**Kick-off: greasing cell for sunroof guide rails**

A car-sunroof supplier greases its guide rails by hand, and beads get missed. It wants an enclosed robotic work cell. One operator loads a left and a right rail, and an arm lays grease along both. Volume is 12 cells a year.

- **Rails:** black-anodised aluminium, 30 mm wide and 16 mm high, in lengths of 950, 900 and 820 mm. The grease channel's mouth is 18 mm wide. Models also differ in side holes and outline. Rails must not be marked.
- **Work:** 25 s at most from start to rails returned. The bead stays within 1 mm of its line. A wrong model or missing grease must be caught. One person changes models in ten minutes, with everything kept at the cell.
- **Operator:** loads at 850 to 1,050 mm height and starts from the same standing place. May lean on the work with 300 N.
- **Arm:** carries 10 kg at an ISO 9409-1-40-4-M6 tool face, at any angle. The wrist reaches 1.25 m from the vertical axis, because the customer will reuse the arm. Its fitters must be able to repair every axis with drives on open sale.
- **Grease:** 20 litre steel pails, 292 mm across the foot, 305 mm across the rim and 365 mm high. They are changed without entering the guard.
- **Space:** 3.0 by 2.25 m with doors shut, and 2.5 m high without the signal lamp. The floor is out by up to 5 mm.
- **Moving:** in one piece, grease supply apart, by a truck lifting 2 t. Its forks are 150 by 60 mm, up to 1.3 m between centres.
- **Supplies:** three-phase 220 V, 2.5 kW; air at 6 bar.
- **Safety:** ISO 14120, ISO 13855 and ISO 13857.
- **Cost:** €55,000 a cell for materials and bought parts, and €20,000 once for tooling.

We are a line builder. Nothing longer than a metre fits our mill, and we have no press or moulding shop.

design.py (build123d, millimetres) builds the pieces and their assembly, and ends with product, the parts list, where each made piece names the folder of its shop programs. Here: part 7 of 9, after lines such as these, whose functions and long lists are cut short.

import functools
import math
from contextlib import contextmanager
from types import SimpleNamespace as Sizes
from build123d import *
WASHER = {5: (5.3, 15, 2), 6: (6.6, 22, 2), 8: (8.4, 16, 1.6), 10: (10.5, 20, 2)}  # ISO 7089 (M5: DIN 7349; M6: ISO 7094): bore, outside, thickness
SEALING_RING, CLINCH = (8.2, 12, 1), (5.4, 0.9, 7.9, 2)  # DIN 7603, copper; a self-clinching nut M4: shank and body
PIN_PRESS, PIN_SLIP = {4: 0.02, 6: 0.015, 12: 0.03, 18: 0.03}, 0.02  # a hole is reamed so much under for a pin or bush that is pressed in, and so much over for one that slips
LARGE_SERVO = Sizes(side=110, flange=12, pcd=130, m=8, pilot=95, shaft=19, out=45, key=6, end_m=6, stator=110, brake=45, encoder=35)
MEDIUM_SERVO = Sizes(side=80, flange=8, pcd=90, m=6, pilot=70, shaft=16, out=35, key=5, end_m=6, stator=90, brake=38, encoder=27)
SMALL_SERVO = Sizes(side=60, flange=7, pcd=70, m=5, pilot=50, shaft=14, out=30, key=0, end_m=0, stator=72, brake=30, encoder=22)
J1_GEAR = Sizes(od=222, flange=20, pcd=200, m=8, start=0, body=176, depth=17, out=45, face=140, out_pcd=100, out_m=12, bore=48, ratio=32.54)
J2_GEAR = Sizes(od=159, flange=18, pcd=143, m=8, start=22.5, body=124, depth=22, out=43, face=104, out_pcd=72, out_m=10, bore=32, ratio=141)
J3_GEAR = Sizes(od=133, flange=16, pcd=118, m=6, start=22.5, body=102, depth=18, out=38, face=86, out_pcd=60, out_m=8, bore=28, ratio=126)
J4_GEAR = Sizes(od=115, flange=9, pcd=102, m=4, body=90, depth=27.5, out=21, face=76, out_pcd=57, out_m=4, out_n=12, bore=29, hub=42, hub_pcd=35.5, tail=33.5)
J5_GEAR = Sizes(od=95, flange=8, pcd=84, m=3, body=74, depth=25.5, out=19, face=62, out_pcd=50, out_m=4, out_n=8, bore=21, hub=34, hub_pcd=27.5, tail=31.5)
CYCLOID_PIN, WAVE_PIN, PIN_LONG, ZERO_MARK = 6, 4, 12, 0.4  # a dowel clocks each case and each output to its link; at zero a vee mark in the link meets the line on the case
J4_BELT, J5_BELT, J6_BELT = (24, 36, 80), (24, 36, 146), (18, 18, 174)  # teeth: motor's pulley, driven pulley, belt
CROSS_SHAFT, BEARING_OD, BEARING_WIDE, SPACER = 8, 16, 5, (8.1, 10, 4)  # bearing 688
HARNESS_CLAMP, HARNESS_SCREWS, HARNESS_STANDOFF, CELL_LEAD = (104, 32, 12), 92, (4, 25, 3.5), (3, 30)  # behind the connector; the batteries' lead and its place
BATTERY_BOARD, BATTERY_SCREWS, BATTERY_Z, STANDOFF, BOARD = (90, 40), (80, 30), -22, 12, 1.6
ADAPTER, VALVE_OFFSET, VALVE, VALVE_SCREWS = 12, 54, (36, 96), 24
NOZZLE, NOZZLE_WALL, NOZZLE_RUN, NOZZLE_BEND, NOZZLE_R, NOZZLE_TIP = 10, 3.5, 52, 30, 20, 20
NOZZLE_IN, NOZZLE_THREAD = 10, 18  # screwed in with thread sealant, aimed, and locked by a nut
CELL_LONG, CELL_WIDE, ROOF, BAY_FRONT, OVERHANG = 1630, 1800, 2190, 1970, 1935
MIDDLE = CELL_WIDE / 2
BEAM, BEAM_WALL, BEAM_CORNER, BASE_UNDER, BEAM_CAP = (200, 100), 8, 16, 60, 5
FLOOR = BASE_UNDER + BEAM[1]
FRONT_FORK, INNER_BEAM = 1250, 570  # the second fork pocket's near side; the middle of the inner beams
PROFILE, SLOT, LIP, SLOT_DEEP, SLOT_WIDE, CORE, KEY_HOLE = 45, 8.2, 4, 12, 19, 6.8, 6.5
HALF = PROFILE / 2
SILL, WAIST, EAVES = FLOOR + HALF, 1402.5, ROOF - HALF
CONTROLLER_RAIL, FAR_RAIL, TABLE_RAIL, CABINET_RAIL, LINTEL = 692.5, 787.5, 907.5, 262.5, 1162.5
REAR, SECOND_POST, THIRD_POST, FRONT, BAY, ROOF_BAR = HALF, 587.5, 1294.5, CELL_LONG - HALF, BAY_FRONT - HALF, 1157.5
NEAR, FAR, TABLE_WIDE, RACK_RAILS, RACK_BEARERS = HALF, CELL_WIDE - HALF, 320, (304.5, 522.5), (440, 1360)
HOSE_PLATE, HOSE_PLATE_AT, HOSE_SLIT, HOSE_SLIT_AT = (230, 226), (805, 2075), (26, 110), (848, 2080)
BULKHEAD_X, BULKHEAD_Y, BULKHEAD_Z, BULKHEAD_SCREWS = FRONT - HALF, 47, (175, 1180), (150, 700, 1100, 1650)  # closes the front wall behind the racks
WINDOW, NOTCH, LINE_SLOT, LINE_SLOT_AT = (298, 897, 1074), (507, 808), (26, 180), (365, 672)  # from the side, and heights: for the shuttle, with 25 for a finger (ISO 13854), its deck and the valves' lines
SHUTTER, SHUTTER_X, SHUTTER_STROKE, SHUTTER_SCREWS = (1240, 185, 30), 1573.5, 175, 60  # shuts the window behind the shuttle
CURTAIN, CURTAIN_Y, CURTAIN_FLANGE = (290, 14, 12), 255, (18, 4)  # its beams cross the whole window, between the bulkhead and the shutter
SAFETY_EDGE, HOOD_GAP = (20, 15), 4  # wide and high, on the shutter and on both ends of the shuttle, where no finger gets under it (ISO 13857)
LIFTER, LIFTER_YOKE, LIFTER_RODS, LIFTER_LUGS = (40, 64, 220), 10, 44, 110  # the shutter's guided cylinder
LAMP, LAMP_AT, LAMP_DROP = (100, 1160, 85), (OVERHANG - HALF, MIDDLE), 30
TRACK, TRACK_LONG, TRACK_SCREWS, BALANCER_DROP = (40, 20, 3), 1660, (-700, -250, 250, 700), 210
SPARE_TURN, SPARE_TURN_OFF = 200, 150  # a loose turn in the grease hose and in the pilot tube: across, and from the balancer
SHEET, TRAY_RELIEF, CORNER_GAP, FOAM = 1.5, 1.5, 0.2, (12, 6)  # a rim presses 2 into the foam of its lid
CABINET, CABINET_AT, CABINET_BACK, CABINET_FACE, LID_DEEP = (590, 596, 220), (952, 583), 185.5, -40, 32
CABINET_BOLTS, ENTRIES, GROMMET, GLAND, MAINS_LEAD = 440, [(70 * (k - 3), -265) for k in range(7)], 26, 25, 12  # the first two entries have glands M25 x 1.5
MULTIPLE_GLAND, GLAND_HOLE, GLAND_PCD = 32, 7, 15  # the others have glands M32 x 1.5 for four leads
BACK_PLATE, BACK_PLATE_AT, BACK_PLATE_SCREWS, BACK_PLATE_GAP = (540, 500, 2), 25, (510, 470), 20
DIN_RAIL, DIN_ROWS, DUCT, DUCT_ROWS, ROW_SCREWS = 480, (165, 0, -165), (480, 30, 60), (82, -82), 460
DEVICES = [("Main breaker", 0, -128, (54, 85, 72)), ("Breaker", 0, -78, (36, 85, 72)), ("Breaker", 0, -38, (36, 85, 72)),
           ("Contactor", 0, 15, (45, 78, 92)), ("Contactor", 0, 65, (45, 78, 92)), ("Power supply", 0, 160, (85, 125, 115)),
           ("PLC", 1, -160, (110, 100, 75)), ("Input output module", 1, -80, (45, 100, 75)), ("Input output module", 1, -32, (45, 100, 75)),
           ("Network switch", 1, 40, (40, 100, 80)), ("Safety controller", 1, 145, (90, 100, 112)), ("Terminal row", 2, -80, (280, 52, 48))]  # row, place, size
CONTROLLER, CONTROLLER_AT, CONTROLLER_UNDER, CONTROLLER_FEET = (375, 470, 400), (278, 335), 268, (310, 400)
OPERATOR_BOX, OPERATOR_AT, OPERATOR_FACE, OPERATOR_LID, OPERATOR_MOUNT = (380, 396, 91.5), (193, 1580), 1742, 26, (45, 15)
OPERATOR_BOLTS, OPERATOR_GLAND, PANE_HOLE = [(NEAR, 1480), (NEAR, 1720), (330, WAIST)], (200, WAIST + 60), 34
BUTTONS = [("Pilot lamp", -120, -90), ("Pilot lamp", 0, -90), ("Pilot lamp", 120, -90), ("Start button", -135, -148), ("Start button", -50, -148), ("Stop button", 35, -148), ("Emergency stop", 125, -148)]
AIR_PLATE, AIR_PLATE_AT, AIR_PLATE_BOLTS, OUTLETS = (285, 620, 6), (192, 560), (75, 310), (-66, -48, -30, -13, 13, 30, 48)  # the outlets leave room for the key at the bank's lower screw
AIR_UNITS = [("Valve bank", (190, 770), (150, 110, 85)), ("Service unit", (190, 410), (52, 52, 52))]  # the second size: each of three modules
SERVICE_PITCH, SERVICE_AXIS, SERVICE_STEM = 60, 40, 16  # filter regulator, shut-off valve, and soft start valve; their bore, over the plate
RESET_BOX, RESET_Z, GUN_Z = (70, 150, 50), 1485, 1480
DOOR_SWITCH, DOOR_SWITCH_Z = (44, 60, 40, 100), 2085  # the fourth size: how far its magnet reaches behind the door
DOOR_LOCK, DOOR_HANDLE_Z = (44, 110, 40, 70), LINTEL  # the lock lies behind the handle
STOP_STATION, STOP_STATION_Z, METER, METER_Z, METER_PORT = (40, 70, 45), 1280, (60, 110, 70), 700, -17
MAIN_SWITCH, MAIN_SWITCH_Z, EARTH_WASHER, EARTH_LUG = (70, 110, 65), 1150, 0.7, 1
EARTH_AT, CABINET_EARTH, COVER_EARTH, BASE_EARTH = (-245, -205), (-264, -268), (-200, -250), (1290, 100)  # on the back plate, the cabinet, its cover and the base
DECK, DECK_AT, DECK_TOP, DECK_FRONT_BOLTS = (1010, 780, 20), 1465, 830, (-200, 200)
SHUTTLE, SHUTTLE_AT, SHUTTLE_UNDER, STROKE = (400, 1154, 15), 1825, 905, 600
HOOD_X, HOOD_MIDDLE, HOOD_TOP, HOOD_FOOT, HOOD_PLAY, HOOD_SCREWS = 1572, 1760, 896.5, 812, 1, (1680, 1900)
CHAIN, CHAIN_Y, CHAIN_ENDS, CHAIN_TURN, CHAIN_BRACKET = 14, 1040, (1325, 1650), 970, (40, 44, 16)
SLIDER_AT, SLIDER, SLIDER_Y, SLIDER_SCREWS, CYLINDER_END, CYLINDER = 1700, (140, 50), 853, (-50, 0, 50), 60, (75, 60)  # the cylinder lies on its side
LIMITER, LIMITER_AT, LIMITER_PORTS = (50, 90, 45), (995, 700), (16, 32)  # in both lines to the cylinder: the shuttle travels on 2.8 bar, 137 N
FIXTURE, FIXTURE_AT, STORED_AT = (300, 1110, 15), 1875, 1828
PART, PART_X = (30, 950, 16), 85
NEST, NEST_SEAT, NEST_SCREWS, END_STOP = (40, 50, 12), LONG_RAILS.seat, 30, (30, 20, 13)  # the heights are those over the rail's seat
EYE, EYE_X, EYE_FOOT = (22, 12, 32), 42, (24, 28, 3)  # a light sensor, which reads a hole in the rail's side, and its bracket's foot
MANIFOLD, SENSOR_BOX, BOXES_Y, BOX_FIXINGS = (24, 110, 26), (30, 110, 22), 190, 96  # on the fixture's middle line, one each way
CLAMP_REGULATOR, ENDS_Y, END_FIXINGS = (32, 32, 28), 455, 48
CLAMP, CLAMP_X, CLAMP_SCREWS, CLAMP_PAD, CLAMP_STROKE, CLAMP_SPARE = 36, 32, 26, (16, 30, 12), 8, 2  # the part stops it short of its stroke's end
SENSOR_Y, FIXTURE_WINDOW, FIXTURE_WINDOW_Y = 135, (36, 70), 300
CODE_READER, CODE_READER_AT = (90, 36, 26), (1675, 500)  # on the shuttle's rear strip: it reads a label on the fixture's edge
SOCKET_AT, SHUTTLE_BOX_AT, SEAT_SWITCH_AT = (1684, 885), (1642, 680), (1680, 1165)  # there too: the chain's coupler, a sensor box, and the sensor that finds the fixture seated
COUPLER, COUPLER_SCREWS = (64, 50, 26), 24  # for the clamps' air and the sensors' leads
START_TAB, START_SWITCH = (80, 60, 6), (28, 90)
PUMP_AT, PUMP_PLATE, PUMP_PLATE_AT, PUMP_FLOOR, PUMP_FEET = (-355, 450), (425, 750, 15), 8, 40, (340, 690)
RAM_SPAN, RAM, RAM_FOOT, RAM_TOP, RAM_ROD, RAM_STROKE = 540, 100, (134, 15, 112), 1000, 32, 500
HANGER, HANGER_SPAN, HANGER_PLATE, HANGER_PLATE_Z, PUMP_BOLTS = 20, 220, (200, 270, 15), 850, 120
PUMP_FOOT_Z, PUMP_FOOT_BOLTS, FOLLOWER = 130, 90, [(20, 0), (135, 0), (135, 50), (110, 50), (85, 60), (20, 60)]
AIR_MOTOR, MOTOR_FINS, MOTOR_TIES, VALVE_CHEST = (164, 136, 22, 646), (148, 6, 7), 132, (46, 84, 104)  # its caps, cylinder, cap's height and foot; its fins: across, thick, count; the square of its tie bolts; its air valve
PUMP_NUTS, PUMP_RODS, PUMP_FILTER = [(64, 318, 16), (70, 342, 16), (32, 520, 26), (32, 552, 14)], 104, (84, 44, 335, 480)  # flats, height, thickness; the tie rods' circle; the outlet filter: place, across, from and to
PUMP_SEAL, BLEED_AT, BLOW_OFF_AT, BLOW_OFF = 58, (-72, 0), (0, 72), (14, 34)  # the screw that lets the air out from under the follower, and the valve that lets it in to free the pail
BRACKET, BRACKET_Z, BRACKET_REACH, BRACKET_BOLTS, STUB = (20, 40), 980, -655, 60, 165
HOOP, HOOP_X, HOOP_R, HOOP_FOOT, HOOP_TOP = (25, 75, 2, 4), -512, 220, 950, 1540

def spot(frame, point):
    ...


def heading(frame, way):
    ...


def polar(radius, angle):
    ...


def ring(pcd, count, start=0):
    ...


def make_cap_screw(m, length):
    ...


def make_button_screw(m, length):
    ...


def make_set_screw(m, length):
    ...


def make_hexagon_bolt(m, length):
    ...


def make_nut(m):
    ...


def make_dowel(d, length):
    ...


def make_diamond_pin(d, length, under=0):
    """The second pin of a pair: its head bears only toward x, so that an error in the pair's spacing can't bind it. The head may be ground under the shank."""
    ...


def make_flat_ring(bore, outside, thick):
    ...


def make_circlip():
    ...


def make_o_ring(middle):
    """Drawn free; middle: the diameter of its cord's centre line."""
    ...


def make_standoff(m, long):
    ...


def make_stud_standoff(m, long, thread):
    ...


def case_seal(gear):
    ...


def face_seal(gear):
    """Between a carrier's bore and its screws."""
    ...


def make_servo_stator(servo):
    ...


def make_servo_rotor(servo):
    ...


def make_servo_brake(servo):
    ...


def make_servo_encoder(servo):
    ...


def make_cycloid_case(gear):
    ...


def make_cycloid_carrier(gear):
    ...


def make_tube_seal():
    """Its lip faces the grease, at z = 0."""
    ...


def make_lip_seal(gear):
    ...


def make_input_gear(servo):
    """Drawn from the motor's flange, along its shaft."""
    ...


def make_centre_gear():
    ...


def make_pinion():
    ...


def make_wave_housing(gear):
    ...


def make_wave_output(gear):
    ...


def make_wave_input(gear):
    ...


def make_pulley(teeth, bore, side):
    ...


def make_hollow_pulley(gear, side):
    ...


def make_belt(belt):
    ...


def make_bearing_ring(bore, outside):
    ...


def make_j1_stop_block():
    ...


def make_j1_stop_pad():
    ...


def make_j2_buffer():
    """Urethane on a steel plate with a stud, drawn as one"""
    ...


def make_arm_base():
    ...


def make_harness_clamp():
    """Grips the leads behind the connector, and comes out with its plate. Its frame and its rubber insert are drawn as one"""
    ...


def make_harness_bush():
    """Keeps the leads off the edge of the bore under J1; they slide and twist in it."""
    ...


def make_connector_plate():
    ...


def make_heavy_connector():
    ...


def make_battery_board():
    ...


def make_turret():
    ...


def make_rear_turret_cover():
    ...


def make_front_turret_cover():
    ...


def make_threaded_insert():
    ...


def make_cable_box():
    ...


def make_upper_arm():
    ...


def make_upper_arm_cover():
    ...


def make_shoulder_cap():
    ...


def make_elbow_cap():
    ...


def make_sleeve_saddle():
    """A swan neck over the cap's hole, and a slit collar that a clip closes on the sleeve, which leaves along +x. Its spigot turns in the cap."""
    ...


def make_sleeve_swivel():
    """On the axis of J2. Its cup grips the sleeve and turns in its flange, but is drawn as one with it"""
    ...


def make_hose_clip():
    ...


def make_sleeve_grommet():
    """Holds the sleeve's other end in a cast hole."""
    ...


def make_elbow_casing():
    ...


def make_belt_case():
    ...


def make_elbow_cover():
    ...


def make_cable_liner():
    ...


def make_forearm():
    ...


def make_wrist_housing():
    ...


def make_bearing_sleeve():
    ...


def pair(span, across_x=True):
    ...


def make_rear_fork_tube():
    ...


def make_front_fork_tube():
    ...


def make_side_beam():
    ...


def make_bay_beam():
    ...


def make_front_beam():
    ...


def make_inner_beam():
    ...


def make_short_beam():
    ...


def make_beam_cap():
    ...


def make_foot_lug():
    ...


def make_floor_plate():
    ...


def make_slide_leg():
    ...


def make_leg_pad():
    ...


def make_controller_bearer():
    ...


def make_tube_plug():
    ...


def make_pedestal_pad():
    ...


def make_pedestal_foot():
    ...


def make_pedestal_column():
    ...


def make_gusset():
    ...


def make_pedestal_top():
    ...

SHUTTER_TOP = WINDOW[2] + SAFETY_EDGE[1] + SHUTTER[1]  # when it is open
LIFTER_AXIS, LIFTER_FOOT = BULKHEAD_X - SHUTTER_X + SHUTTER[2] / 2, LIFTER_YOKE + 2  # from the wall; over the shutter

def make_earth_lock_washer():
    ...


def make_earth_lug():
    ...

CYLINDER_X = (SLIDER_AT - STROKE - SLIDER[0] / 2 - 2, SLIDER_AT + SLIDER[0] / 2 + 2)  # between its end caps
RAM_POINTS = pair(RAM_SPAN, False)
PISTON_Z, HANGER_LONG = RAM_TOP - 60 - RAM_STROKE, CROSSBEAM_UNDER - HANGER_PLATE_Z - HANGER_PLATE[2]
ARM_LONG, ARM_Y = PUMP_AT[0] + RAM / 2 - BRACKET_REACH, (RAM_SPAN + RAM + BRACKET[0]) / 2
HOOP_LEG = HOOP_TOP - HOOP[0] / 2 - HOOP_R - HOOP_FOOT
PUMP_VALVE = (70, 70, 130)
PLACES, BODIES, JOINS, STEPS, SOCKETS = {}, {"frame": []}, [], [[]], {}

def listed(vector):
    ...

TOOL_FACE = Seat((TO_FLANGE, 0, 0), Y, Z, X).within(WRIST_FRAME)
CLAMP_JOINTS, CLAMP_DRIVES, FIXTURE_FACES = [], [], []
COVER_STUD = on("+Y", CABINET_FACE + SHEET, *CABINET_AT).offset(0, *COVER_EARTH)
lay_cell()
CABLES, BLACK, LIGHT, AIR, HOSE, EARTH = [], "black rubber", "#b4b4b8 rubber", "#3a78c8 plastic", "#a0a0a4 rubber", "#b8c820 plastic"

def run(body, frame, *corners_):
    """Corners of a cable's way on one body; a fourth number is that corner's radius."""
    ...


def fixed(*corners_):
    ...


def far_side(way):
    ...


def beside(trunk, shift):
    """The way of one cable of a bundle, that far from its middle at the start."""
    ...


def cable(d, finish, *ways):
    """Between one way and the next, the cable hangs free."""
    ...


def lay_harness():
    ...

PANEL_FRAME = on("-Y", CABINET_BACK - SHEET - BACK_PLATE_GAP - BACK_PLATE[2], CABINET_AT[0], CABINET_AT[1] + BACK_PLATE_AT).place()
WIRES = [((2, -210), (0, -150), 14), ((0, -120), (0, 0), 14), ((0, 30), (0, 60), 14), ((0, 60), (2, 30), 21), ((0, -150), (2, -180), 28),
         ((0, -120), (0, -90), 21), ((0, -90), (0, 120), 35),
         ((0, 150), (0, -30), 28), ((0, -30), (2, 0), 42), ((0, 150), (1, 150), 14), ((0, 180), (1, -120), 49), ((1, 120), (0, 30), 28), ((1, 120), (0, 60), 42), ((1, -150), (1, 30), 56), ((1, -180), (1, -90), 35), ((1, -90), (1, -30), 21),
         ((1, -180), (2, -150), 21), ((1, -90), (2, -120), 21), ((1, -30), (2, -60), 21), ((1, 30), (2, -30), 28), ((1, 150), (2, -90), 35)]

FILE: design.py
def wire_cabinet():
    def terminal(row, x, duct, h):
        high = next(size[1] for _, r, at, size in DEVICES if r == row and abs(x - at) < size[0] / 2)
        return [(x, DIN_ROWS[row] + math.copysign(high / 2, duct - DIN_ROWS[row]), min(h, 30) if row == 2 else min(h, 48)), (x, duct, h)]

    for (row_a, a), (row_b, b), h in WIRES:
        duct_a, duct_b = (DUCT_ROWS[row == 2 or row + other == 3] for row, other in ((row_a, row_b), (row_b, row_a)))
        end = math.copysign(DUCT[0] / 2 + 18, a + b)
        between = [(end, duct_a, h), (end, duct_b, h)] if duct_a != duct_b else []
        first, last = terminal(row_a, a, duct_a, h), terminal(row_b, b, duct_b, h)[::-1]
        cable(4, BLACK, run("frame", PANEL_FRAME, *([first[0], last[1]] if a == b and not between else first + between + last)))
    # Earth: from the terminal row to the back plate, the cabinet and its cover
    (x, y), end = EARTH_AT, -220
    cable(3, EARTH, run("frame", PANEL_FRAME, (end, DIN_ROWS[2] + 10, 12), (x, DIN_ROWS[2] + 10, 12), (x, y + 32, 3), (x, y + 20, 3)))
    x, y, wall = CABINET_EARTH[0], CABINET_EARTH[1] - BACK_PLATE_AT, 3 - BACK_PLATE_GAP - BACK_PLATE[2]
    cable(3, EARTH, run("frame", PANEL_FRAME, (end, DIN_ROWS[2], 24), (x, DIN_ROWS[2], 24), (x, y + 34, 24), (x, y + 34, wall), (x, y + 20, wall)))
    cable(3, EARTH, run("frame", PANEL_FRAME, (end, DIN_ROWS[2] - 10, 30), (end - 50, DIN_ROWS[2] - 10, 30), (end - 50, 100, 120), (end - 40, -120, 150))
          + run("frame", COVER_STUD.place(), (0, -70, 30), (0, -50, 3), (0, -20, 3)))


def from_cabinet(entry, hole=0, start=None):
    """From the terminal row out through a gland; a multiple gland has four holes."""
    shift = ring(GLAND_PCD, 4)[hole] if entry > 1 and hole is not None else (0, 0)
    x, z = CABINET_AT[0] + ENTRIES[entry][0] + shift[0], CABINET_AT[1] + ENTRIES[entry][1] + shift[1]
    place = start or (-200 + 38 * entry + 1.5 * shift[0] + 0.7 * shift[1], DIN_ROWS[2] - 18, 34)
    return run("frame", PANEL_FRAME, place, (*place[:2], 100)) + fixed((x, CABINET_BACK - 124, z), (x, CABINET_BACK + 76 + shift[1], z))


def along_beam(way, lane):
    """Down onto the near side beam, and forward."""
    at = way[-1][1]
    return way + fixed((at.X, at.Y, FLOOR + 50), (at.X + 70, BEAM[0] - 16 - 10 * lane, FLOOR + 10))


LOW, INNER, SIDE_IN = FLOOR + 6, BULKHEAD_X - 16, PROFILE + 8  # lanes: on the base, behind the front wall, and along a side wall
VALVES_X = CELL_LONG + AIR_PLATE[2]


def lay_supply_and_operator_cables():
    socket_x, mains = CONTROLLER_AT[0] + CONTROLLER[0] / 2 + 26, from_cabinet(0)
    (x, y, _), out, under = mains[-1][1], CELL_WIDE + MAIN_SWITCH[2] / 2, MAIN_SWITCH_Z - MAIN_SWITCH[1] / 2
    cable(MAINS_LEAD, BLACK, fixed((REAR - 22, out + 200, 6), (REAR - 22, out + 120, 6), (REAR - 22, out, FLOOR), (REAR - 22, out, under)))
    cable(MAINS_LEAD, BLACK, mains + fixed((x, y, 6), (x, out, 6), (REAR + 140, out, 6), (REAR + 22, out, FLOOR), (REAR + 22, out, under)))
    for d, way, y in ((MAINS_LEAD, from_cabinet(1), 90), (6, from_cabinet(2, 2), 150)):  # the controller's two supplies; its signals and stop circuit
        cable(d, BLACK, way + fixed((way[-1][1].X, CONTROLLER_AT[1] + y, CONTROLLER_UNDER + 60), (socket_x, CONTROLLER_AT[1] + y, CONTROLLER_UNDER + 60)))
    cable(4, EARTH, along_beam(from_cabinet(2), 6) + fixed((BASE_EARTH[0] - 70, BASE_EARTH[1], FLOOR + 3), (BASE_EARTH[0] - 20, BASE_EARTH[1], FLOOR + 3)))
    # Out through the pane: into the operator box, and up behind it to the lamp, the tower and the reset box
    (y, z), x, back, gap, top = OPERATOR_GLAND, CELL_LONG + OPERATOR_MOUNT[1] + 28, OPERATOR_FACE - 45, FRONT + 15, OPERATOR_AT[1] + OPERATOR_BOX[1] / 2
    trunk = along_beam(from_cabinet(3, None), 0) + fixed((INNER - 90, BEAM[0] - 16, LOW + 8), (INNER, 66, LOW + 8), (INNER, 66, WAIST - 60), (INNER - 20, y, z), (FRONT - 14, y, z))
    box, lamp, tower, reset = (beside(trunk[3::-1], (a, 0, b))[:0:-1] + beside(trunk[2:], (a, 0, b))[1:] for a, b in ring(GLAND_PCD, 4))
    cable(7, BLACK, box + fixed((CELL_LONG, y, z), (x, y, z), (x, y, z + 110), (back, y, z + 130)))

    def behind_box(way, lane):
        _, a, b = way[-1][1]
        return way[:-1] + fixed((gap, a, b), (gap, a, top + 40), (CELL_LONG + 10, PROFILE + 12 + lane, top + 160), (CELL_LONG + 10, PROFILE + 12 + lane, EAVES - 70))

    cable(6, BLACK, behind_box(lamp, 0) + fixed((CELL_LONG + 40, PROFILE + 5, EAVES - 20), (LAMP_AT[0] - HALF - 6, PROFILE + 5, EAVES - 20), (LAMP_AT[0] - HALF - 6, 230, EAVES - 20),
                                                (LAMP_AT[0] - HALF - 6, 250, EAVES - 64), (LAMP_AT[0] - HALF - 6, MIDDLE - LAMP[1] / 2, EAVES - 64)))
    cable(5, BLACK, behind_box(tower, 6) + fixed((CELL_LONG + 8, PROFILE + 40, ROOF + 14), (FRONT, 150, ROOF + 3), (FRONT, FAR - 90, ROOF + 3), (FRONT, FAR - 14, ROOF + 16)))
    cable(5, BLACK, behind_box(reset, 12) + fixed((CELL_LONG + 4, PROFILE + 60, EAVES - 8), (CELL_LONG + 4, FAR - 30, EAVES - 8), (CELL_LONG + 14, FAR - 22, RESET_Z + RESET_BOX[1] / 2)))
    for _, a, b in BUTTONS:
        cable(3, BLACK, fixed((back, y, z + 130), (x, y, z + 130), (x, OPERATOR_AT[0] + a, OPERATOR_AT[1] + b), (back, OPERATOR_AT[0] + a, OPERATOR_AT[1] + b)))


def lay_safety_cables():
    fork, far, switch_y, slot = FRONT_FORK + 40, CELL_WIDE - SIDE_IN, TABLE_WIDE - 32, LINE_SLOT_AT[0]
    x = SECOND_POST - 17  # the door's lock and its switch, in series
    cable(5, BLACK, along_beam(from_cabinet(4, 2), 1) + fixed((fork, BEAM[0] - 26, LOW + 12), (fork, far, LOW), (x, far, LOW), (x, far, DOOR_HANDLE_Z - DOOR_LOCK[1] / 2)))
    cable(5, BLACK, fixed((x, far, DOOR_HANDLE_Z + DOOR_LOCK[1] / 2), (x, far, DOOR_SWITCH_Z - DOOR_SWITCH[1] / 2)))
    stick, foot = (BULKHEAD_X - SHEET - CURTAIN[2] / 2, CURTAIN_Y + (CURTAIN_FLANGE[0] + CURTAIN[1]) / 2), (TABLE_RAIL + LINTEL - CURTAIN[0]) / 2
    curtain = fixed((INNER - 16, SIDE_IN + 30, LOW), (INNER - 16, SIDE_IN + 30, foot - 40), (*stick, foot - 40), (*stick, foot))
    start = fixed((BULKHEAD_X - 40, BEAM[0] - 80, LOW), (BAY - 32, SIDE_IN + 4, LOW), (BAY - 32, SIDE_IN + 4, TABLE_RAIL - 30), (BAY - 32, switch_y - 38, TABLE_RAIL - 30), (BAY + 46, switch_y - 38, TABLE_RAIL - 30),
                  (BAY + 46, switch_y - 38, TABLE_RAIL + 44), (BAY + 46, switch_y - START_SWITCH[0] / 2, TABLE_RAIL + 44))
    for k, (entry, hole, tail, over) in enumerate(((4, 1, curtain, 0), (4, 3, curtain, 1), (5, 1, start, 0), (5, 3, start, 1))):
        way = along_beam(from_cabinet(entry, hole), 2 + k) + fixed((fork + 20 * k + 20, BEAM[0] - 36 - 10 * k, LOW))
        cable(4, BLACK, way + (fixed((fork + 20 * k + 20, CELL_WIDE - BEAM[0] + 36, LOW + 12)) + far_side(tail) if over else tail))
    # The emergency stops, the meter and the sensor of the empty pail; the leads to the outside pass under the base
    under, rear = STOP_STATION_Z - STOP_STATION[1] / 2, -30
    for d, hole, y, tail in ((5, 1, MIDDLE + 20, [(rear, MIDDLE + 44, 300), (rear, MIDDLE + 44, under - 80), (rear, MIDDLE + 14, under - 40), (rear, MIDDLE + 14, under)]),
                             (5, 3, MIDDLE + 8, [(rear - 20, MIDDLE + 22, 300), (rear - 20, MIDDLE + 22, METER_Z - METER[1] / 2)])):
        way = from_cabinet(2, hole)
        x, drop = way[-1][1].X, way[-1][1].Y
        cable(d, BLACK, way + fixed((x, drop, 4), (x - 200, y, 4), (tail[0][0], y, 4), *tail))
    px, py = PUMP_AT
    cable(3, BLACK, fixed((rear - 20, MIDDLE - 22, METER_Z - METER[1] / 2), (rear - 20, MIDDLE - 22, 120), (px + 120, py + RAM_SPAN / 2, 120), (px + 70, py + RAM_SPAN / 2, 200),
                          (px + 70, py + RAM_SPAN / 2, PISTON_Z + 15), (px + RAM / 2 - 4, py + RAM_SPAN / 2, PISTON_Z + 15)))
    way, outside, inside = from_cabinet(4, 0), CELL_WIDE + 30, BULKHEAD_X - 30
    x, drop = way[-1][1].X, way[-1][1].Y
    cable(5, BLACK, way + fixed((x, drop, 4), (SECOND_POST - 14, outside - 200, 4), (SECOND_POST - 14, outside, 4), (SECOND_POST - 14, outside, under)))
    cable(5, BLACK, fixed((SECOND_POST + 14, outside, under), (SECOND_POST + 14, outside, 4), (SECOND_POST + 14, outside - 300, 4), (fork - 90, outside - 300, 4), (fork - 90, outside - 300, LOW + 30),
                          (inside, far - 30, LOW + 30), (inside, far - 30, LINTEL + 14), (inside, BULKHEAD_SCREWS[3] + STOP_STATION[1] / 2, LINTEL + 14)))
    way = along_beam(from_cabinet(5, 2), 7) + fixed((INNER - 90, BEAM[0] - 86, LOW), (INNER - 24, slot - 175, LOW + 60), (INNER - 24, slot - 175, WAIST - 30))
    cable(5, BLACK, way + fixed((INNER - 24, MIDDLE - 80, WAIST - 30), (INNER - 4, MIDDLE - 60, WAIST - 30), (INNER - 4, MIDDLE - LIFTER[1] / 2, WAIST - 30)))  # the shutter's end sensors
    # Two cores of that lead go on to the shutter's safety edge, in a hanging loop that takes the stroke
    axis, x, y, edge = BULKHEAD_X - LIFTER_AXIS, SHUTTER_X - SHUTTER[2] - 12, MIDDLE - LIFTER[1] / 2, WINDOW[2] + SAFETY_EDGE[1] / 2
    cable(3, BLACK, fixed((axis, y, WAIST - 60), (axis, y - 24, WAIST - 60), (x, y - 50, WAIST - 60)) + run("shutter", Pos(), (x, y - 50, edge + 30, 38), (x, y - 130, edge + 30, 38),
          (x, y - 130, SHUTTER_TOP - 10), (x, y - 170, SHUTTER_TOP - 10), (x, y - 170, edge), (axis - SAFETY_EDGE[0] / 2, y - 170, edge)))


def port(k):
    """From an outlet of the valve bank in through the bulkhead."""
    (bank_y, bank_z), (_, high, _) = AIR_UNITS[0][1:]
    x, y, z = VALVES_X + 60, bank_y + OUTLETS[k], bank_z - high / 2 - 14
    return fixed((x, y, z), (x, y, z - 100 + 12 * k), (x, LINE_SLOT_AT[0], z - 100 + 12 * k), (INNER - 30 - 8 * k, LINE_SLOT_AT[0], z - 100 + 12 * k))

def lay_air_lines():
    (bank_y, bank_z), (wide, _, _), (unit_y, unit_z), x, slot = *AIR_UNITS[0][1:], AIR_UNITS[1][1], VALVES_X, LINE_SLOT_AT[0]
    coils, safe = from_cabinet(6, 0), from_cabinet(6, 3)
    for d, way, z in ((7, coils, bank_z - 20), (5, safe, bank_z - 40)):  # the second: the dump valve and the shutter's
        cable(d, BLACK, way + fixed((INNER - 10, slot, way[-1][1].Z), (INNER - 10, slot, z), (x + 20, slot, z), (x + 20, bank_y + wide / 2, z)))
    cable(10, AIR, fixed((INNER - 40, CELL_WIDE, 5), (INNER - 40, 300, 5), (INNER - 40, 300, LOW + 1), (INNER - 40, 110, LOW + 1), (x + 40, 110, LOW + 1), (x + 40, 62, LOW + 90), (x + 40, 62, unit_z),
                         (x + 40, unit_y - 92, unit_z)))
    cable(8, AIR, fixed((x + 40, unit_y + 92, unit_z), (x + 40, 312, unit_z), (x + 40, 312, bank_z - 30), (x + 40, bank_y + wide / 2, bank_z - 30)))
    for y, top, inlet in ((unit_y, 110, 0), (unit_y + SERVICE_PITCH, 112, 8)):  # the pressure switch and the soft start valve, to the bank's terminals
        cable(4, BLACK, fixed((x + 40, y, unit_z + top), (x + 40, y, unit_z + top + 30), (x + 20, y - 12 - inlet, unit_z + top + 70), (x + 20, y - 12 - inlet, bank_z - AIR_UNITS[0][2][1] / 2)))
    cable(6, BLACK, fixed((x + 40, bank_y - wide / 2, bank_z - 30), (x + 40, -10, bank_z - 30), (FRONT - 15, -10, bank_z - 30), (FRONT - 15, -10, GUN_Z - 320), (FRONT - 36, -26, GUN_Z - 220),
                          (FRONT - 36, -26, GUN_Z - 165)))
    way, z = port(5), WAIST - 90  # under the piston of the shutter's cylinder
    lane = way[-1][1].X
    cable(4, AIR, way + fixed((lane, slot - 140, way[-1][1].Z), (lane, slot - 140, z), (INNER - 4, slot, z), (INNER - 4, MIDDLE - LIFTER[1] / 2, z)))
    # The shuttle's cylinder, through the limiter; the limiter's lead; and the end sensors, on one lead with a splitter
    deck, rear, back, axis = DECK_TOP + 4, DECK_AT - DECK[0] / 2 - 24, SLIDER_Y + CYLINDER[0], DECK_TOP + CYLINDER[1] / 2
    face, middle = LIMITER_AT[0] - LIMITER[0] / 2, LIMITER_AT[1]
    for k, cap, y, off in ((4, CYLINDER_X[0] - CYLINDER_END / 2, back + 30, LIMITER_PORTS[1]), (3, CYLINDER_X[1] + CYLINDER_END / 2, back + 24, LIMITER_PORTS[0])):
        lane = rear + 7 * (k - 4)
        cable(6, AIR, port(k) + fixed((lane, 440, axis), (lane, middle - off, axis), (face - 6, middle - off, axis)))
        cable(6, AIR, fixed((face - 6, middle + off, axis), (lane, middle + off, axis), (lane, y, axis), (cap, y, axis), (cap, back, axis)))
    y, (inner, outer) = back + 14, (CYLINDER_X[0] + 40, CYLINDER_X[1] - 40)
    for k, tail in enumerate(([(rear - 14, middle, deck), (face, middle, deck)], [(rear - 19, y, deck), (outer, y, deck), (outer, back - 2, axis - 14)])):
        way = from_cabinet(6, 1 + k)
        cable(4, BLACK, way + fixed((way[-1][1].X, way[-1][1].Y + 100, 600), (tail[0][0], 440, deck), *tail))
    cable(3, BLACK, fixed((inner - 30, y, deck), (inner, y, deck), (inner, back - 2, axis - 14)))
    # The energy chain to the shuttle. It is drawn round, and its bend stays where it lies when the shuttle is in
    (lower, upper), low, high = CHAIN_ENDS, DECK_TOP + CHAIN_BRACKET[2] / 2, SHUTTLE_UNDER + SHUTTLE[2] + CHAIN_BRACKET[2] / 2
    top, leads = SHUTTLE_UNDER + SHUTTLE[2] + FIXTURE[2] + 4, from_cabinet(5)
    socket_y, (x, y), z = SOCKET_AT[1] + COUPLER[1] / 2, SHUTTLE_BOX_AT, SHUTTLE_UNDER + SHUTTLE[2] + 4
    cable(5, BLACK, run("shuttle", Pos(), (x, CODE_READER_AT[1] + CODE_READER[1] / 2, z), (x, y - SENSOR_BOX[1] / 2, z)))
    cable(5, BLACK, run("shuttle", Pos(), (x, y + SENSOR_BOX[1] / 2, z), (x, y + 80, z), (SOCKET_AT[0] - 12, y + 110, z), (SOCKET_AT[0] - 12, socket_y - COUPLER[1], z)))
    cable(4, BLACK, run("shuttle", Pos(), (SOCKET_AT[0] + 20, SEAT_SWITCH_AT[1] - 9, z - 1), (SOCKET_AT[0] + 20, socket_y, z - 1)))

    def loop(y):
        return fixed((CHAIN_TURN, y, low, (high - low) / 2 - 0.5), (CHAIN_TURN, y, high, (high - low) / 2 - 0.5))

    cable(CHAIN, BLACK, fixed((lower, CHAIN_Y, low)) + loop(CHAIN_Y) + run("shuttle", Pos(), (upper, CHAIN_Y, high)))
    for finish, s, way in ((AIR, 1, port(2)), (BLACK, -1, leads + fixed((leads[-1][1].X, leads[-1][1].Y + 100, 600)))):
        y, lane = CHAIN_Y + 3.2 * s, CHAIN_Y - 50 - 3.2 * s
        cable(6, finish, way + fixed((rear - 28 - 3.2 * s, 440, low), (rear - 28 - 3.2 * s, lane, low), (lower + 60 + 3.2 * s, lane, low), (lower + 60 + 3.2 * s, y, low)) + loop(y)
              + run("shuttle", Pos(), (upper + 42 + 3.2 * s, y, high), (upper + 42 + 3.2 * s, socket_y, high)))
        cable(6, finish, run("shuttle", Pos(), (upper + 60 - 3.2 * s, socket_y, top), (upper + 60 - 3.2 * s, y - 34, top), (FIXTURE_AT + 3.2 * s, y - 34, top), (FIXTURE_AT + 3.2 * s, MIDDLE + COUPLER[1] / 2, top)))
    # The shuttle's safety edges lie in series on two cores of the chain's lead
    (x0, x1), y = (SHUTTLE_AT + x for x, _ in pair(SHUTTLE[0])), CHAIN_Y + CHAIN_BRACKET[1]
    cable(3, BLACK, run("shuttle", Pos(), (upper + 16, CHAIN_Y, high), (upper + 40, CHAIN_Y, high), (upper + 40, y, high + 8), (x0 - 7, y, high + 8), (x0 - 7, y, HOOD_TOP + HOOD_GAP + SAFETY_EDGE[0])))
    cable(3, BLACK, run("shuttle", Pos(), *[(x, MIDDLE + DECK[1] / 2 + 60, SHUTTLE_UNDER - 2) for x in (x0, x1)]))
    for model, body, face in FIXTURE_FACES:  # air by the regulator and the manifold to the clamps; the sensors by their box to the coupler
        lift, box_end, regulator = model.seat - NEST_SEAT, BOXES_Y - MANIFOLD[1] / 2, ENDS_Y - CLAMP_REGULATOR[1] / 2
        cable(4, AIR, run(body, face, (9, COUPLER[1] / 2, 20), (9, box_end - 28, 20), (17, box_end - 8, 20), (17, BOXES_Y + 58, 20), (9, BOXES_Y + 78, 20), (9, regulator, 20)))
        cable(4, AIR, run(body, face, (0, regulator, 16), (0, BOXES_Y + MANIFOLD[1] / 2, 16)))
        cable(5, BLACK, run(body, face, (0, -COUPLER[1] / 2, 8), (0, -box_end, 8)))
        for s in (1, -1):
            for k, y in enumerate(model.clamps):
                x, outlet, high, toward = s * (CLAMP_X - 10), BOXES_Y + 12 * (k - 1.5), lift + CLAMP + 5, math.copysign(1, BOXES_Y - y)
                over = [(x + s * 4, outlet, high + 22), (x + s * 4, y + toward * 34, high + 22)] if y < 0 and lift else [(x + s * 4, outlet, high)]
                cable(4, AIR, run(body, face, (s * MANIFOLD[0] / 2, outlet, 8), (x + s * 4, outlet, 8), *over, (x, y + toward * 20, high), (x, y + toward * 5, high)))
            for k, (x, y, z) in enumerate([(EYE_X - EYE[0] / 2, y, model.seat + 14) for y in model.eyes] + [(PART_X - 14, SENSOR_Y, 10)] * (not lift)):
                port_y, high = 14 * (2.5 - k) * s - BOXES_Y, max(z, SENSOR_BOX[2] + 10)
                cable(3, BLACK, run(body, face, (s * x, s * y, z), (s * 9, s * y, high), (s * 9, port_y, high), (s * 5, port_y, min(high - 3, 2 * SENSOR_BOX[2]))))


def lay_pump_hoses():
    """The four hoses of the ram's head run through the hoop, and hang from its far leg in loops that take the stroke."""
    (px, py), valve_z, valve_x = PUMP_AT, HANGER_PLATE_Z + HANGER_PLATE[2] + 40, PUMP_VALVE[0] / 2 - 3
    (near, far), foot = (py + y for _, y in RAM_POINTS), py - ARM_Y - (BRACKET[0] + HOOP[0]) / 2

    def hoop(lane):
        x, top = HOOP_X + 16 * lane, HOOP_FOOT + HOOP_LEG + HOOP_R
        return fixed((x, foot, HOOP_FOOT - 36), (x, foot, top, HOOP_R - 1), (x, foot + 2 * HOOP_R, top, HOOP_R - 1), (x, foot + 2 * HOOP_R, HOOP_FOOT - 150))

    def to_valve(s):
        return run("ram", Pos(), (px - 125, py + 20 * s, valve_z - 130), (px - 125, py + 20 * s, valve_z), (px - valve_x, py + 20 * s, valve_z))

    behind = near + RAM / 2 + 40
    cable(8, AIR, port(0) + fixed((INNER - 30, 380, 4), (px + 260, 380, 4), (px + 250, behind + 12, 100), (px - 40, behind + 12, 100), (px - 40, behind + 12, HOOP_FOOT - 70)) + hoop(-0.5), to_valve(0))
    cable(8, HOSE, run("ram", Pos(), (px + valve_x, py + 20, valve_z), (px + 150, py + 20, valve_z), (px + 150, py + 20, HANGER_PLATE_Z - 100), (px + AIR_MOTOR[1] / 2 + VALVE_CHEST[0], py + 20, HANGER_PLATE_Z - 100)))
    x, y, z = px + BLOW_OFF_AT[0], py + BLOW_OFF_AT[1], PUMP_FOOT_Z + SEALING_RING[2] + BLOW_OFF[1]  # blow-off air, to the follower
    cable(6, HOSE, run("ram", Pos(), (px + valve_x, py - 20, valve_z), (px + 140, py - 20, valve_z), (px + 140, y, HANGER_PLATE_Z - 200), (px + 100, y, z + 160), (x, y, z + 80), (x, y, z)))
    for z, s in ((80, -1), (RAM_TOP - 45, 1)):  # from the hand valve under and over one piston, and on to the other
        cable(6, HOSE, fixed((px - RAM / 2, near + 36, z), (px - 80, near + 36, z), (px - 80, near + 36, HOOP_FOOT - 55 + 8 * s)) + hoop(1.5 * s), to_valve(s))
        legs = [[(px + RAM / 2, y, z), *[(px + 80, y, z), (px + 80, y, 80)] * (s > 0), (px + 190 + 5 * s, y, 80)] for y in (far + 12 * s, near - 12 * s)]
        cable(6, HOSE, fixed(*legs[0], *legs[1][::-1]))
    # Grease: from the pump to the meter, and from the meter over the balancer to the dispensing valve, beside the valve's air
    meter, reach = (-METER[2] / 2, MIDDLE + METER_PORT), METER[1] / 2 + 12
    cable(10, HOSE, run("ram", Pos(), (px + PUMP_FILTER[0], py, PUMP_FILTER[3]), (px + PUMP_FILTER[0], py, 545), (px + 60, py + 130, 560), (px - 70, py + 130, 560)),
          hoop(0.5)[::-1] + fixed((px - 25, behind, HOOP_FOOT - 70), (px - 25, behind, 115), (px + 240, behind, 115), (px + 240, MIDDLE - 100, 115), (*meter, 250), (*meter, METER_Z - reach)))
    ceiling, hook, valve = EAVES - HALF - 7, (ROOF_BAR, MIDDLE, EAVES - HALF - TRACK[2] - BALANCER_DROP - 12), TOOL_FACE.offset(ADAPTER, VALVE_OFFSET).place()
    slit_y, slit_z = HOSE_SLIT_AT

    def spare_turn(x, s):
        """It hangs free after the last clip, and draws in as the balancer's rope pays out."""
        inner, outer, low = MIDDLE + s * SPARE_TURN_OFF, MIDDLE + s * (SPARE_TURN_OFF + SPARE_TURN), ceiling - SPARE_TURN
        turn = [(x - 5 * s * k, y, z, SPARE_TURN / 2 - 2) for k, (y, z) in enumerate(((inner, ceiling), (inner, low), (outer, low), (outer, ceiling)))]
        return [*turn, (x - 20 * s, MIDDLE + 70 * s, ceiling)]

    cable(10, HOSE, fixed((*meter, METER_Z + reach), (*meter, METER_Z + 160), (-14, slit_y, METER_Z + 300), (-14, slit_y, slit_z - 190), (-56, slit_y, slit_z - 20), (PROFILE + 10, slit_y, slit_z - 20),
                          (PROFILE + 10, slit_y + 110, ceiling), (PROFILE + 10, FAR - 36, ceiling), (ROOF_BAR - 30, FAR - 36, ceiling), *spare_turn(ROOF_BAR - 30, 1),
                          (ROOF_BAR - 70, MIDDLE - 20, hook[2] + 10), hook, (hook[0] + 40, hook[1] + 60, hook[2] - 70)),
          run("flange", valve, (124, 0, -90), (124, 0, 70), (VALVE[0] / 2 + 14, 0, 70)))
    cable(4, HOSE, port(1) + fixed((INNER - 38, SIDE_IN, 760), (INNER - 38, SIDE_IN, ceiling), (ROOF_BAR + 26, SIDE_IN, ceiling), *spare_turn(ROOF_BAR + 26, -1), (hook[0] + 8, MIDDLE - 40, hook[2] + 20),
                                   (hook[0] + 10, hook[1], hook[2]), (hook[0] + 50, hook[1] + 60, hook[2] - 70)),
          run("flange", valve, (114, 0, -90), (114, 0, 32), (VALVE[0] / 2 + 10, 0, 32)))


lay_harness()
wire_cabinet()
lay_supply_and_operator_cables()
lay_safety_cables()
lay_air_lines()
lay_pump_hoses()


def copies(places, part):
    return [place * part for place in places]


def hinge(name, fixed, moves, frame, axis, span=None, at=(0, 0, 0)):
    return {"name": name, "type": "hinge", "on": fixed, "moves": moves, "at": listed(spot(frame, at)), "axis": listed(heading(frame, axis)), **({"range": span} if span else {})}


def arm_to(pose, seconds, steady=False):
    return {"move": {f"J{k + 1}": angle for k, angle in enumerate(pose)}, "seconds": seconds, "steady": steady}


def clamps_to(travel):
    return {"move": {drive["joint"]: travel for drive in CLAMP_DRIVES}, "seconds": 0.25}


TIP_RUN, TIP_OUT = polar(NOZZLE_TIP - 2, NOZZLE_BEND)
BEND_BACK, BEND_RUN = polar(NOZZLE_R, NOZZLE_BEND)
GREASE_IN = TOOL_FACE.at(VALVE_OFFSET + VALVE[0] / 2 + 12, 0, ADAPTER + 70)
GREASE_OUT = TOOL_FACE.at(VALVE_OFFSET + NOZZLE_R - BEND_BACK + TIP_OUT, 0, ADAPTER + VALVE[1] - NOZZLE_IN + NOZZLE_RUN + BEND_RUN + TIP_RUN)

# Taught poses: above the start of a rail, nine along its bead with the nozzle down between its lips, above its end
BEADS = [[(-37.8, -6, 8.9, 10.8, -10.4, -46.3), (-37.8, -1.8, 11.3, 13, -16.9, -48.9), (-31.3, -7, 17.6, 11.7, -18.6, -41.4), (-23.7, -11.5, 22.5, 9.5, -19.8, -32),
          (-15.2, -14.9, 25.9, 6.3, -20.5, -20.7), (-5.9, -16.8, 27.8, 2.5, -20.9, -8.1), (3.6, -17, 28, -1.5, -20.9, 5), (13, -15.5, 26.5, -5.4, -20.6, 17.8),
          (21.8, -12.4, 23.4, -8.8, -20, 29.4), (29.5, -8.2, 18.9, -11.2, -19, 39.3), (29.5, -12.8, 16.3, -9, -11.9, 36.7)],
         [(21.8, 8.4, -9.3, 4.5, 10.3, 19), (21.8, 11.8, -7, 4.9, 4.6, 18.4), (15.8, 9, -3, 3.6, 3.7, 13.1), (9.3, 7.1, -0.3, 2.2, 3.1, 7.7),
          (2.6, 6.2, 0.9, 0.6, 2.9, 2.1), (-4.2, 6.3, 0.8, -1, 2.9, -3.5), (-10.9, 7.4, -0.8, -2.5, 3.2, -9), (-17.3, 9.6, -3.8, -3.9, 3.9, -14.4),
          (-23.2, 12.6, -8.2, -5.1, 4.9, -19.6), (-28.7, 16.4, -14, -6.1, 6.5, -24.5), (-28.7, 13.3, -16.2, -5.7, 11.9, -25.2)]]
SHOW = [clamps_to(-CLAMP_STROKE), clamps_to(0), {"move": {"shuttle": -STROKE}, "seconds": 2}, {"move": {"shutter": -SHUTTER_STROKE}, "seconds": 0.9},
        *[arm_to(pose, {0: 0.5, 1: 0.25, 10: 0.25}.get(k, 0.125), 1 < k < 10) for bead in BEADS for k, pose in enumerate(bead)],
        arm_to([0] * 6, 0.5), {"move": {"shutter": 0}, "seconds": 0.5}, {"move": {"shuttle": 0}, "seconds": 2}]

YELLOW, YELLOW_PLASTIC, GREY_PLASTIC = "#e3cf1e paint", "#e3cf1e plastic", "#b4b4b8 plastic"
GREEN, GREY, PUMP_GREY = "#4e9e4e paint", "#8d8782 paint", "#7f8c90 paint"

if __name__ == "__main__":
    assembly = Compound(children=[
        *copies(PLACES["Floor plate"], make_floor_plate()),  # Floor plate
        *copies(PLACES["Rear fork tube"], make_rear_fork_tube()),  # Rear fork tube
        *copies(PLACES["Front fork tube"], make_front_fork_tube()),  # Front fork tube
        *copies(PLACES["Front beam"], make_front_beam()),  # Front beam
        *copies(PLACES["Side beam"], make_side_beam()),  # Side beam
        *copies(PLACES["Inner beam"], make_inner_beam()),  # Inner beam
        *copies(PLACES["Short beam"], make_short_beam()),  # Short beam
        *copies(PLACES["Bay beam"], make_bay_beam()),  # Bay beam
        *copies(PLACES["Beam cap"], make_beam_cap()),  # Beam cap
        *copies(PLACES["Foot lug"], make_foot_lug()),  # Foot lug
        *copies(PLACES["Pedestal pad"], make_pedestal_pad()),  # Pedestal pad
        *copies(PLACES["Slide leg"], make_slide_leg()),  # Slide leg
        *copies(PLACES["Leg pad"], make_leg_pad()),  # Leg pad
        *copies(PLACES["Controller bearer"], make_controller_bearer()),  # Controller bearer
        *copies(PLACES["Hexagon bolt M20x70"], make_hexagon_bolt(20, 70)),  # Hexagon bolt M20x70
        *copies(PLACES["Nut M20"], make_nut(20)),  # Nut M20
        *copies(PLACES["Hold-down bolt M16x55"], make_hexagon_bolt(16, 55)),  # Hold-down bolt M16x55
        *copies(PLACES["Earth lock washer"], make_earth_lock_washer()),  # Earth lock washer
        *copies(PLACES["Earth lug"], make_earth_lug()),  # Earth lug
        *copies(PLACES["Button screw M6x10"], make_button_screw(6, 10)),  # Button screw M6x10
        *copies(PLACES["Tube plug"], make_tube_plug()),  # Tube plug
        *copies(PLACES["Pedestal foot"], make_pedestal_foot()),  # Pedestal foot
        *copies(PLACES["Pedestal column"], make_pedestal_column()),  # Pedestal column
        *copies(PLACES["Gusset"], make_gusset()),  # Gusset
        *copies(PLACES["Pedestal top"], make_pedestal_top()),  # Pedestal top
        *copies(PLACES["Hexagon bolt M16x45"], make_hexagon_bolt(16, 45)),  # Hexagon bolt M16x45
        *copies(PLACES["Dowel 12x30"], make_dowel(12, 30)),  # Dowel 12x30
        *copies(PLACES["Diamond pin"], make_diamond_pin(12, 30)),  # Diamond pin
        *copies(PLACES["Arm base"], make_arm_base()),  # Arm base
        *copies(PLACES["Harness bush"], make_harness_bush()),  # Harness bush
        *copies(PLACES["Harness clamp"], make_harness_clamp()),  # Harness clamp
        *copies(PLACES["Clamp standoff"], make_stud_standoff(*HARNESS_STANDOFF)),  # Clamp standoff
        *copies(PLACES["J1 stop block"], make_j1_stop_block()),  # J1 stop block
        *copies(PLACES["J1 stop pad"], make_j1_stop_pad()),  # J1 stop pad
        *copies(PLACES["J2 buffer"], make_j2_buffer()),  # J2 buffer
        *copies(PLACES["Connector plate"], make_connector_plate()),  # Connector plate
        *copies(PLACES["Heavy connector"], make_heavy_connector()),  # Heavy connector
        *copies(PLACES["Standoff"], make_standoff(3, STANDOFF)),  # Standoff
        *copies(PLACES["Cap screw M3x8"], make_cap_screw(3, 8)),  # Cap screw M3x8
        *copies(PLACES["Battery board"], make_battery_board()),  # Battery board
        *copies(PLACES["Cap screw M5x10"], make_cap_screw(5, 10)),  # Cap screw M5x10
        *copies(PLACES["Turret"], make_turret()),  # Turret
        *copies(PLACES["Tube seal"], make_tube_seal()),  # Tube seal
        *copies(PLACES["Diamond pin 6x12"], make_diamond_pin(CYCLOID_PIN, PIN_LONG, PIN_SLIP)),  # Diamond pin 6x12
        *copies(PLACES["J1 reducer case"], make_cycloid_case(J1_GEAR)),  # J1 reducer case
        *copies(PLACES["J1 reducer seal"], make_lip_seal(J1_GEAR)),  # J1 reducer seal
        *copies(PLACES["J1 reducer case O-ring"], make_o_ring(case_seal(J1_GEAR))),  # J1 reducer case O-ring
        *copies(PLACES["J1 reducer carrier"], make_cycloid_carrier(J1_GEAR)),  # J1 reducer carrier
        *copies(PLACES["J1 reducer centre gear"], make_centre_gear()),  # J1 reducer centre gear
        *copies(PLACES["Cap screw M8x35"], make_cap_screw(8, 35)),  # Cap screw M8x35
        *copies(PLACES["Cap screw M12x45"], make_cap_screw(12, 45)),  # Cap screw M12x45
        *copies(PLACES["Large servo stator"], make_servo_stator(LARGE_SERVO)),  # Large servo stator
        *copies(PLACES["Large servo brake"], make_servo_brake(LARGE_SERVO)),  # Large servo brake
        *copies(PLACES["Large servo encoder"], make_servo_encoder(LARGE_SERVO)),  # Large servo encoder
        *copies(PLACES["Large servo rotor"], make_servo_rotor(LARGE_SERVO)),  # Large servo rotor
        *copies(PLACES["Pinion"], make_pinion()),  # Pinion
        *copies(PLACES["Set screw M5x6"], make_set_screw(5, 6)),  # Set screw M5x6
        *copies(PLACES["Cap screw M8x25"], make_cap_screw(8, 25)),  # Cap screw M8x25
        *copies(PLACES["Sealing ring"], make_flat_ring(*SEALING_RING)),  # Sealing ring
        *copies(PLACES["Cap screw M8x12"], make_cap_screw(8, 12)),  # Cap screw M8x12
        *copies(PLACES["J2 reducer case"], make_cycloid_case(J2_GEAR)),  # J2 reducer case
        *copies(PLACES["J2 reducer seal"], make_lip_seal(J2_GEAR)),  # J2 reducer seal
        *copies(PLACES["J2 reducer case O-ring"], make_o_ring(case_seal(J2_GEAR))),  # J2 reducer case O-ring
        *copies(PLACES["J2 reducer carrier"], make_cycloid_carrier(J2_GEAR)),  # J2 reducer carrier
        *copies(PLACES["J2 reducer face O-ring"], make_o_ring(face_seal(J2_GEAR))),  # J2 reducer face O-ring
        *copies(PLACES["J2 reducer input gear"], make_input_gear(LARGE_SERVO)),  # J2 reducer input gear
        *copies(PLACES["Cap screw M8x30"], make_cap_screw(8, 30)),  # Cap screw M8x30
        *copies(PLACES["Cap screw M6x30"], make_cap_screw(6, 30)),  # Cap screw M6x30
        *copies(PLACES["Rear turret cover"], make_rear_turret_cover()),  # Rear turret cover
        *copies(PLACES["Threaded insert"], make_threaded_insert()),  # Threaded insert
        *copies(PLACES["Front turret cover"], make_front_turret_cover()),  # Front turret cover
        *copies(PLACES["Cap screw M6x25"], make_cap_screw(6, 25)),  # Cap screw M6x25
        *copies(PLACES["Cable box"], make_cable_box()),  # Cable box
        *copies(PLACES["Sleeve grommet"], make_sleeve_grommet()),  # Sleeve grommet
        *copies(PLACES["Hose clip"], make_hose_clip()),  # Hose clip
        *copies(PLACES["Upper arm"], make_upper_arm()),  # Upper arm
        *copies(PLACES["Washer M10"], make_flat_ring(*WASHER[10])),  # Washer M10
        *copies(PLACES["Cap screw M10x35"], make_cap_screw(10, 35)),  # Cap screw M10x35
        *copies(PLACES["Elbow casing"], make_elbow_casing()),  # Elbow casing
        *copies(PLACES["J3 reducer case"], make_cycloid_case(J3_GEAR)),  # J3 reducer case
        *copies(PLACES["J3 reducer seal"], make_lip_seal(J3_GEAR)),  # J3 reducer seal
        *copies(PLACES["J3 reducer case O-ring"], make_o_ring(case_seal(J3_GEAR))),  # J3 reducer case O-ring
        *copies(PLACES["J3 reducer carrier"], make_cycloid_carrier(J3_GEAR)),  # J3 reducer carrier
        *copies(PLACES["J3 reducer face O-ring"], make_o_ring(face_seal(J3_GEAR))),  # J3 reducer face O-ring
        *copies(PLACES["J3 reducer input gear"], make_input_gear(MEDIUM_SERVO)),  # J3 reducer input gear
        *copies(PLACES["Medium servo stator"], make_servo_stator(MEDIUM_SERVO)),  # Medium servo stator
        *copies(PLACES["Medium servo brake"], make_servo_brake(MEDIUM_SERVO)),  # Medium servo brake
        *copies(PLACES["Medium servo encoder"], make_servo_encoder(MEDIUM_SERVO)),  # Medium servo encoder
        *copies(PLACES["Medium servo rotor"], make_servo_rotor(MEDIUM_SERVO)),  # Medium servo rotor
        *copies(PLACES["Cap screw M6x18"], make_cap_screw(6, 18)),  # Cap screw M6x18
        *copies(PLACES["Diamond pin 4x12"], make_diamond_pin(WAVE_PIN, PIN_LONG, PIN_SLIP)),  # Diamond pin 4x12
        *copies(PLACES["J4 reducer housing"], make_wave_housing(J4_GEAR)),  # J4 reducer housing
        *copies(PLACES["J4 reducer seal"], make_lip_seal(J4_GEAR)),  # J4 reducer seal
        *copies(PLACES["J4 reducer output"], make_wave_output(J4_GEAR)),  # J4 reducer output
        *copies(PLACES["J4 reducer input"], make_wave_input(J4_GEAR)),  # J4 reducer input
        *copies(PLACES["Cap screw M4x16"], make_cap_screw(4, 16)),  # Cap screw M4x16
        *copies(PLACES["J4 hollow pulley"], make_hollow_pulley(J4_GEAR, -1)),  # J4 hollow pulley
        *copies(PLACES["Cap screw M3x12"], make_cap_screw(3, 12)),  # Cap screw M3x12
        *copies(PLACES["Belt case"], make_belt_case()),  # Belt case
        *copies(PLACES["Small servo stator"], make_servo_stator(SMALL_SERVO)),  # Small servo stator
        *copies(PLACES["Small servo brake"], make_servo_brake(SMALL_SERVO)),  # Small servo brake
        *copies(PLACES["Small servo encoder"], make_servo_encoder(SMALL_SERVO)),  # Small servo encoder
        *copies(PLACES["Small servo rotor"], make_servo_rotor(SMALL_SERVO)),  # Small servo rotor
        *copies(PLACES["J4 motor pulley"], make_pulley(J4_BELT[0], SMALL_SERVO.shaft, 1)),  # J4 motor pulley
        *copies(PLACES["Set screw M4x5"], make_set_screw(4, 5)),  # Set screw M4x5
        *copies(PLACES["Cap screw M5x14"], make_cap_screw(5, 14)),  # Cap screw M5x14
        *copies(PLACES["J4 belt"], make_belt(J4_BELT)),  # J4 belt
        *copies(PLACES["Washer M5"], make_flat_ring(*WASHER[5])),  # Washer M5
        *copies(PLACES["Cap screw M5x45"], make_cap_screw(5, 45)),  # Cap screw M5x45
        *copies(PLACES["Elbow cover"], make_elbow_cover()),  # Elbow cover
        *copies(PLACES["Cap screw M4x12"], make_cap_screw(4, 12)),  # Cap screw M4x12
        *copies(PLACES["Washer M8"], make_flat_ring(*WASHER[8])),  # Washer M8
        *copies(PLACES["Washer M6"], make_flat_ring(*WASHER[6])),  # Washer M6
        *copies(PLACES["Upper arm cover"], make_upper_arm_cover()),  # Upper arm cover
        *copies(PLACES["Button screw M4x10"], make_button_screw(4, 10)),  # Button screw M4x10
        *copies(PLACES["Shoulder cap"], make_shoulder_cap()),  # Shoulder cap
        *copies(PLACES["Button screw M5x20"], make_button_screw(5, 20)),  # Button screw M5x20
        *copies(PLACES["Sleeve swivel"], make_sleeve_swivel()),  # Sleeve swivel
        *copies(PLACES["Sleeve saddle"], make_sleeve_saddle()),  # Sleeve saddle
        *copies(PLACES["Circlip"], make_circlip()),  # Circlip
        *copies(PLACES["Elbow cap"], make_elbow_cap()),  # Elbow cap
        *copies(PLACES["Forearm"], make_forearm()),  # Forearm
        *copies(PLACES["Cable liner"], make_cable_liner()),  # Cable liner
        *copies(PLACES["Cap screw M4x20"], make_cap_screw(4, 20)),  # Cap screw M4x20
        *copies(PLACES["J5 reducer housing"], make_wave_housing(J5_GEAR)),  # J5 reducer housing
        *copies(PLACES["J5 reducer seal"], make_lip_seal(J5_GEAR)),  # J5 reducer seal
        *copies(PLACES["J5 reducer output"], make_wave_output(J5_GEAR)),  # J5 reducer output
        *copies(PLACES["J5 reducer input"], make_wave_input(J5_GEAR)),  # J5 reducer input
        *copies(PLACES["Cap screw M3x14"], make_cap_screw(3, 14)),  # Cap screw M3x14
        *copies(PLACES["J5 hollow pulley"], make_hollow_pulley(J5_GEAR, 1)),  # J5 hollow pulley
        *copies(PLACES["Wrist housing"], make_wrist_housing()),  # Wrist housing
        *copies(PLACES["Bearing sleeve"], make_bearing_sleeve()),  # Bearing sleeve
        *copies(PLACES["Bearing outer ring"], make_bearing_ring(12.4, BEARING_OD)),  # Bearing outer ring
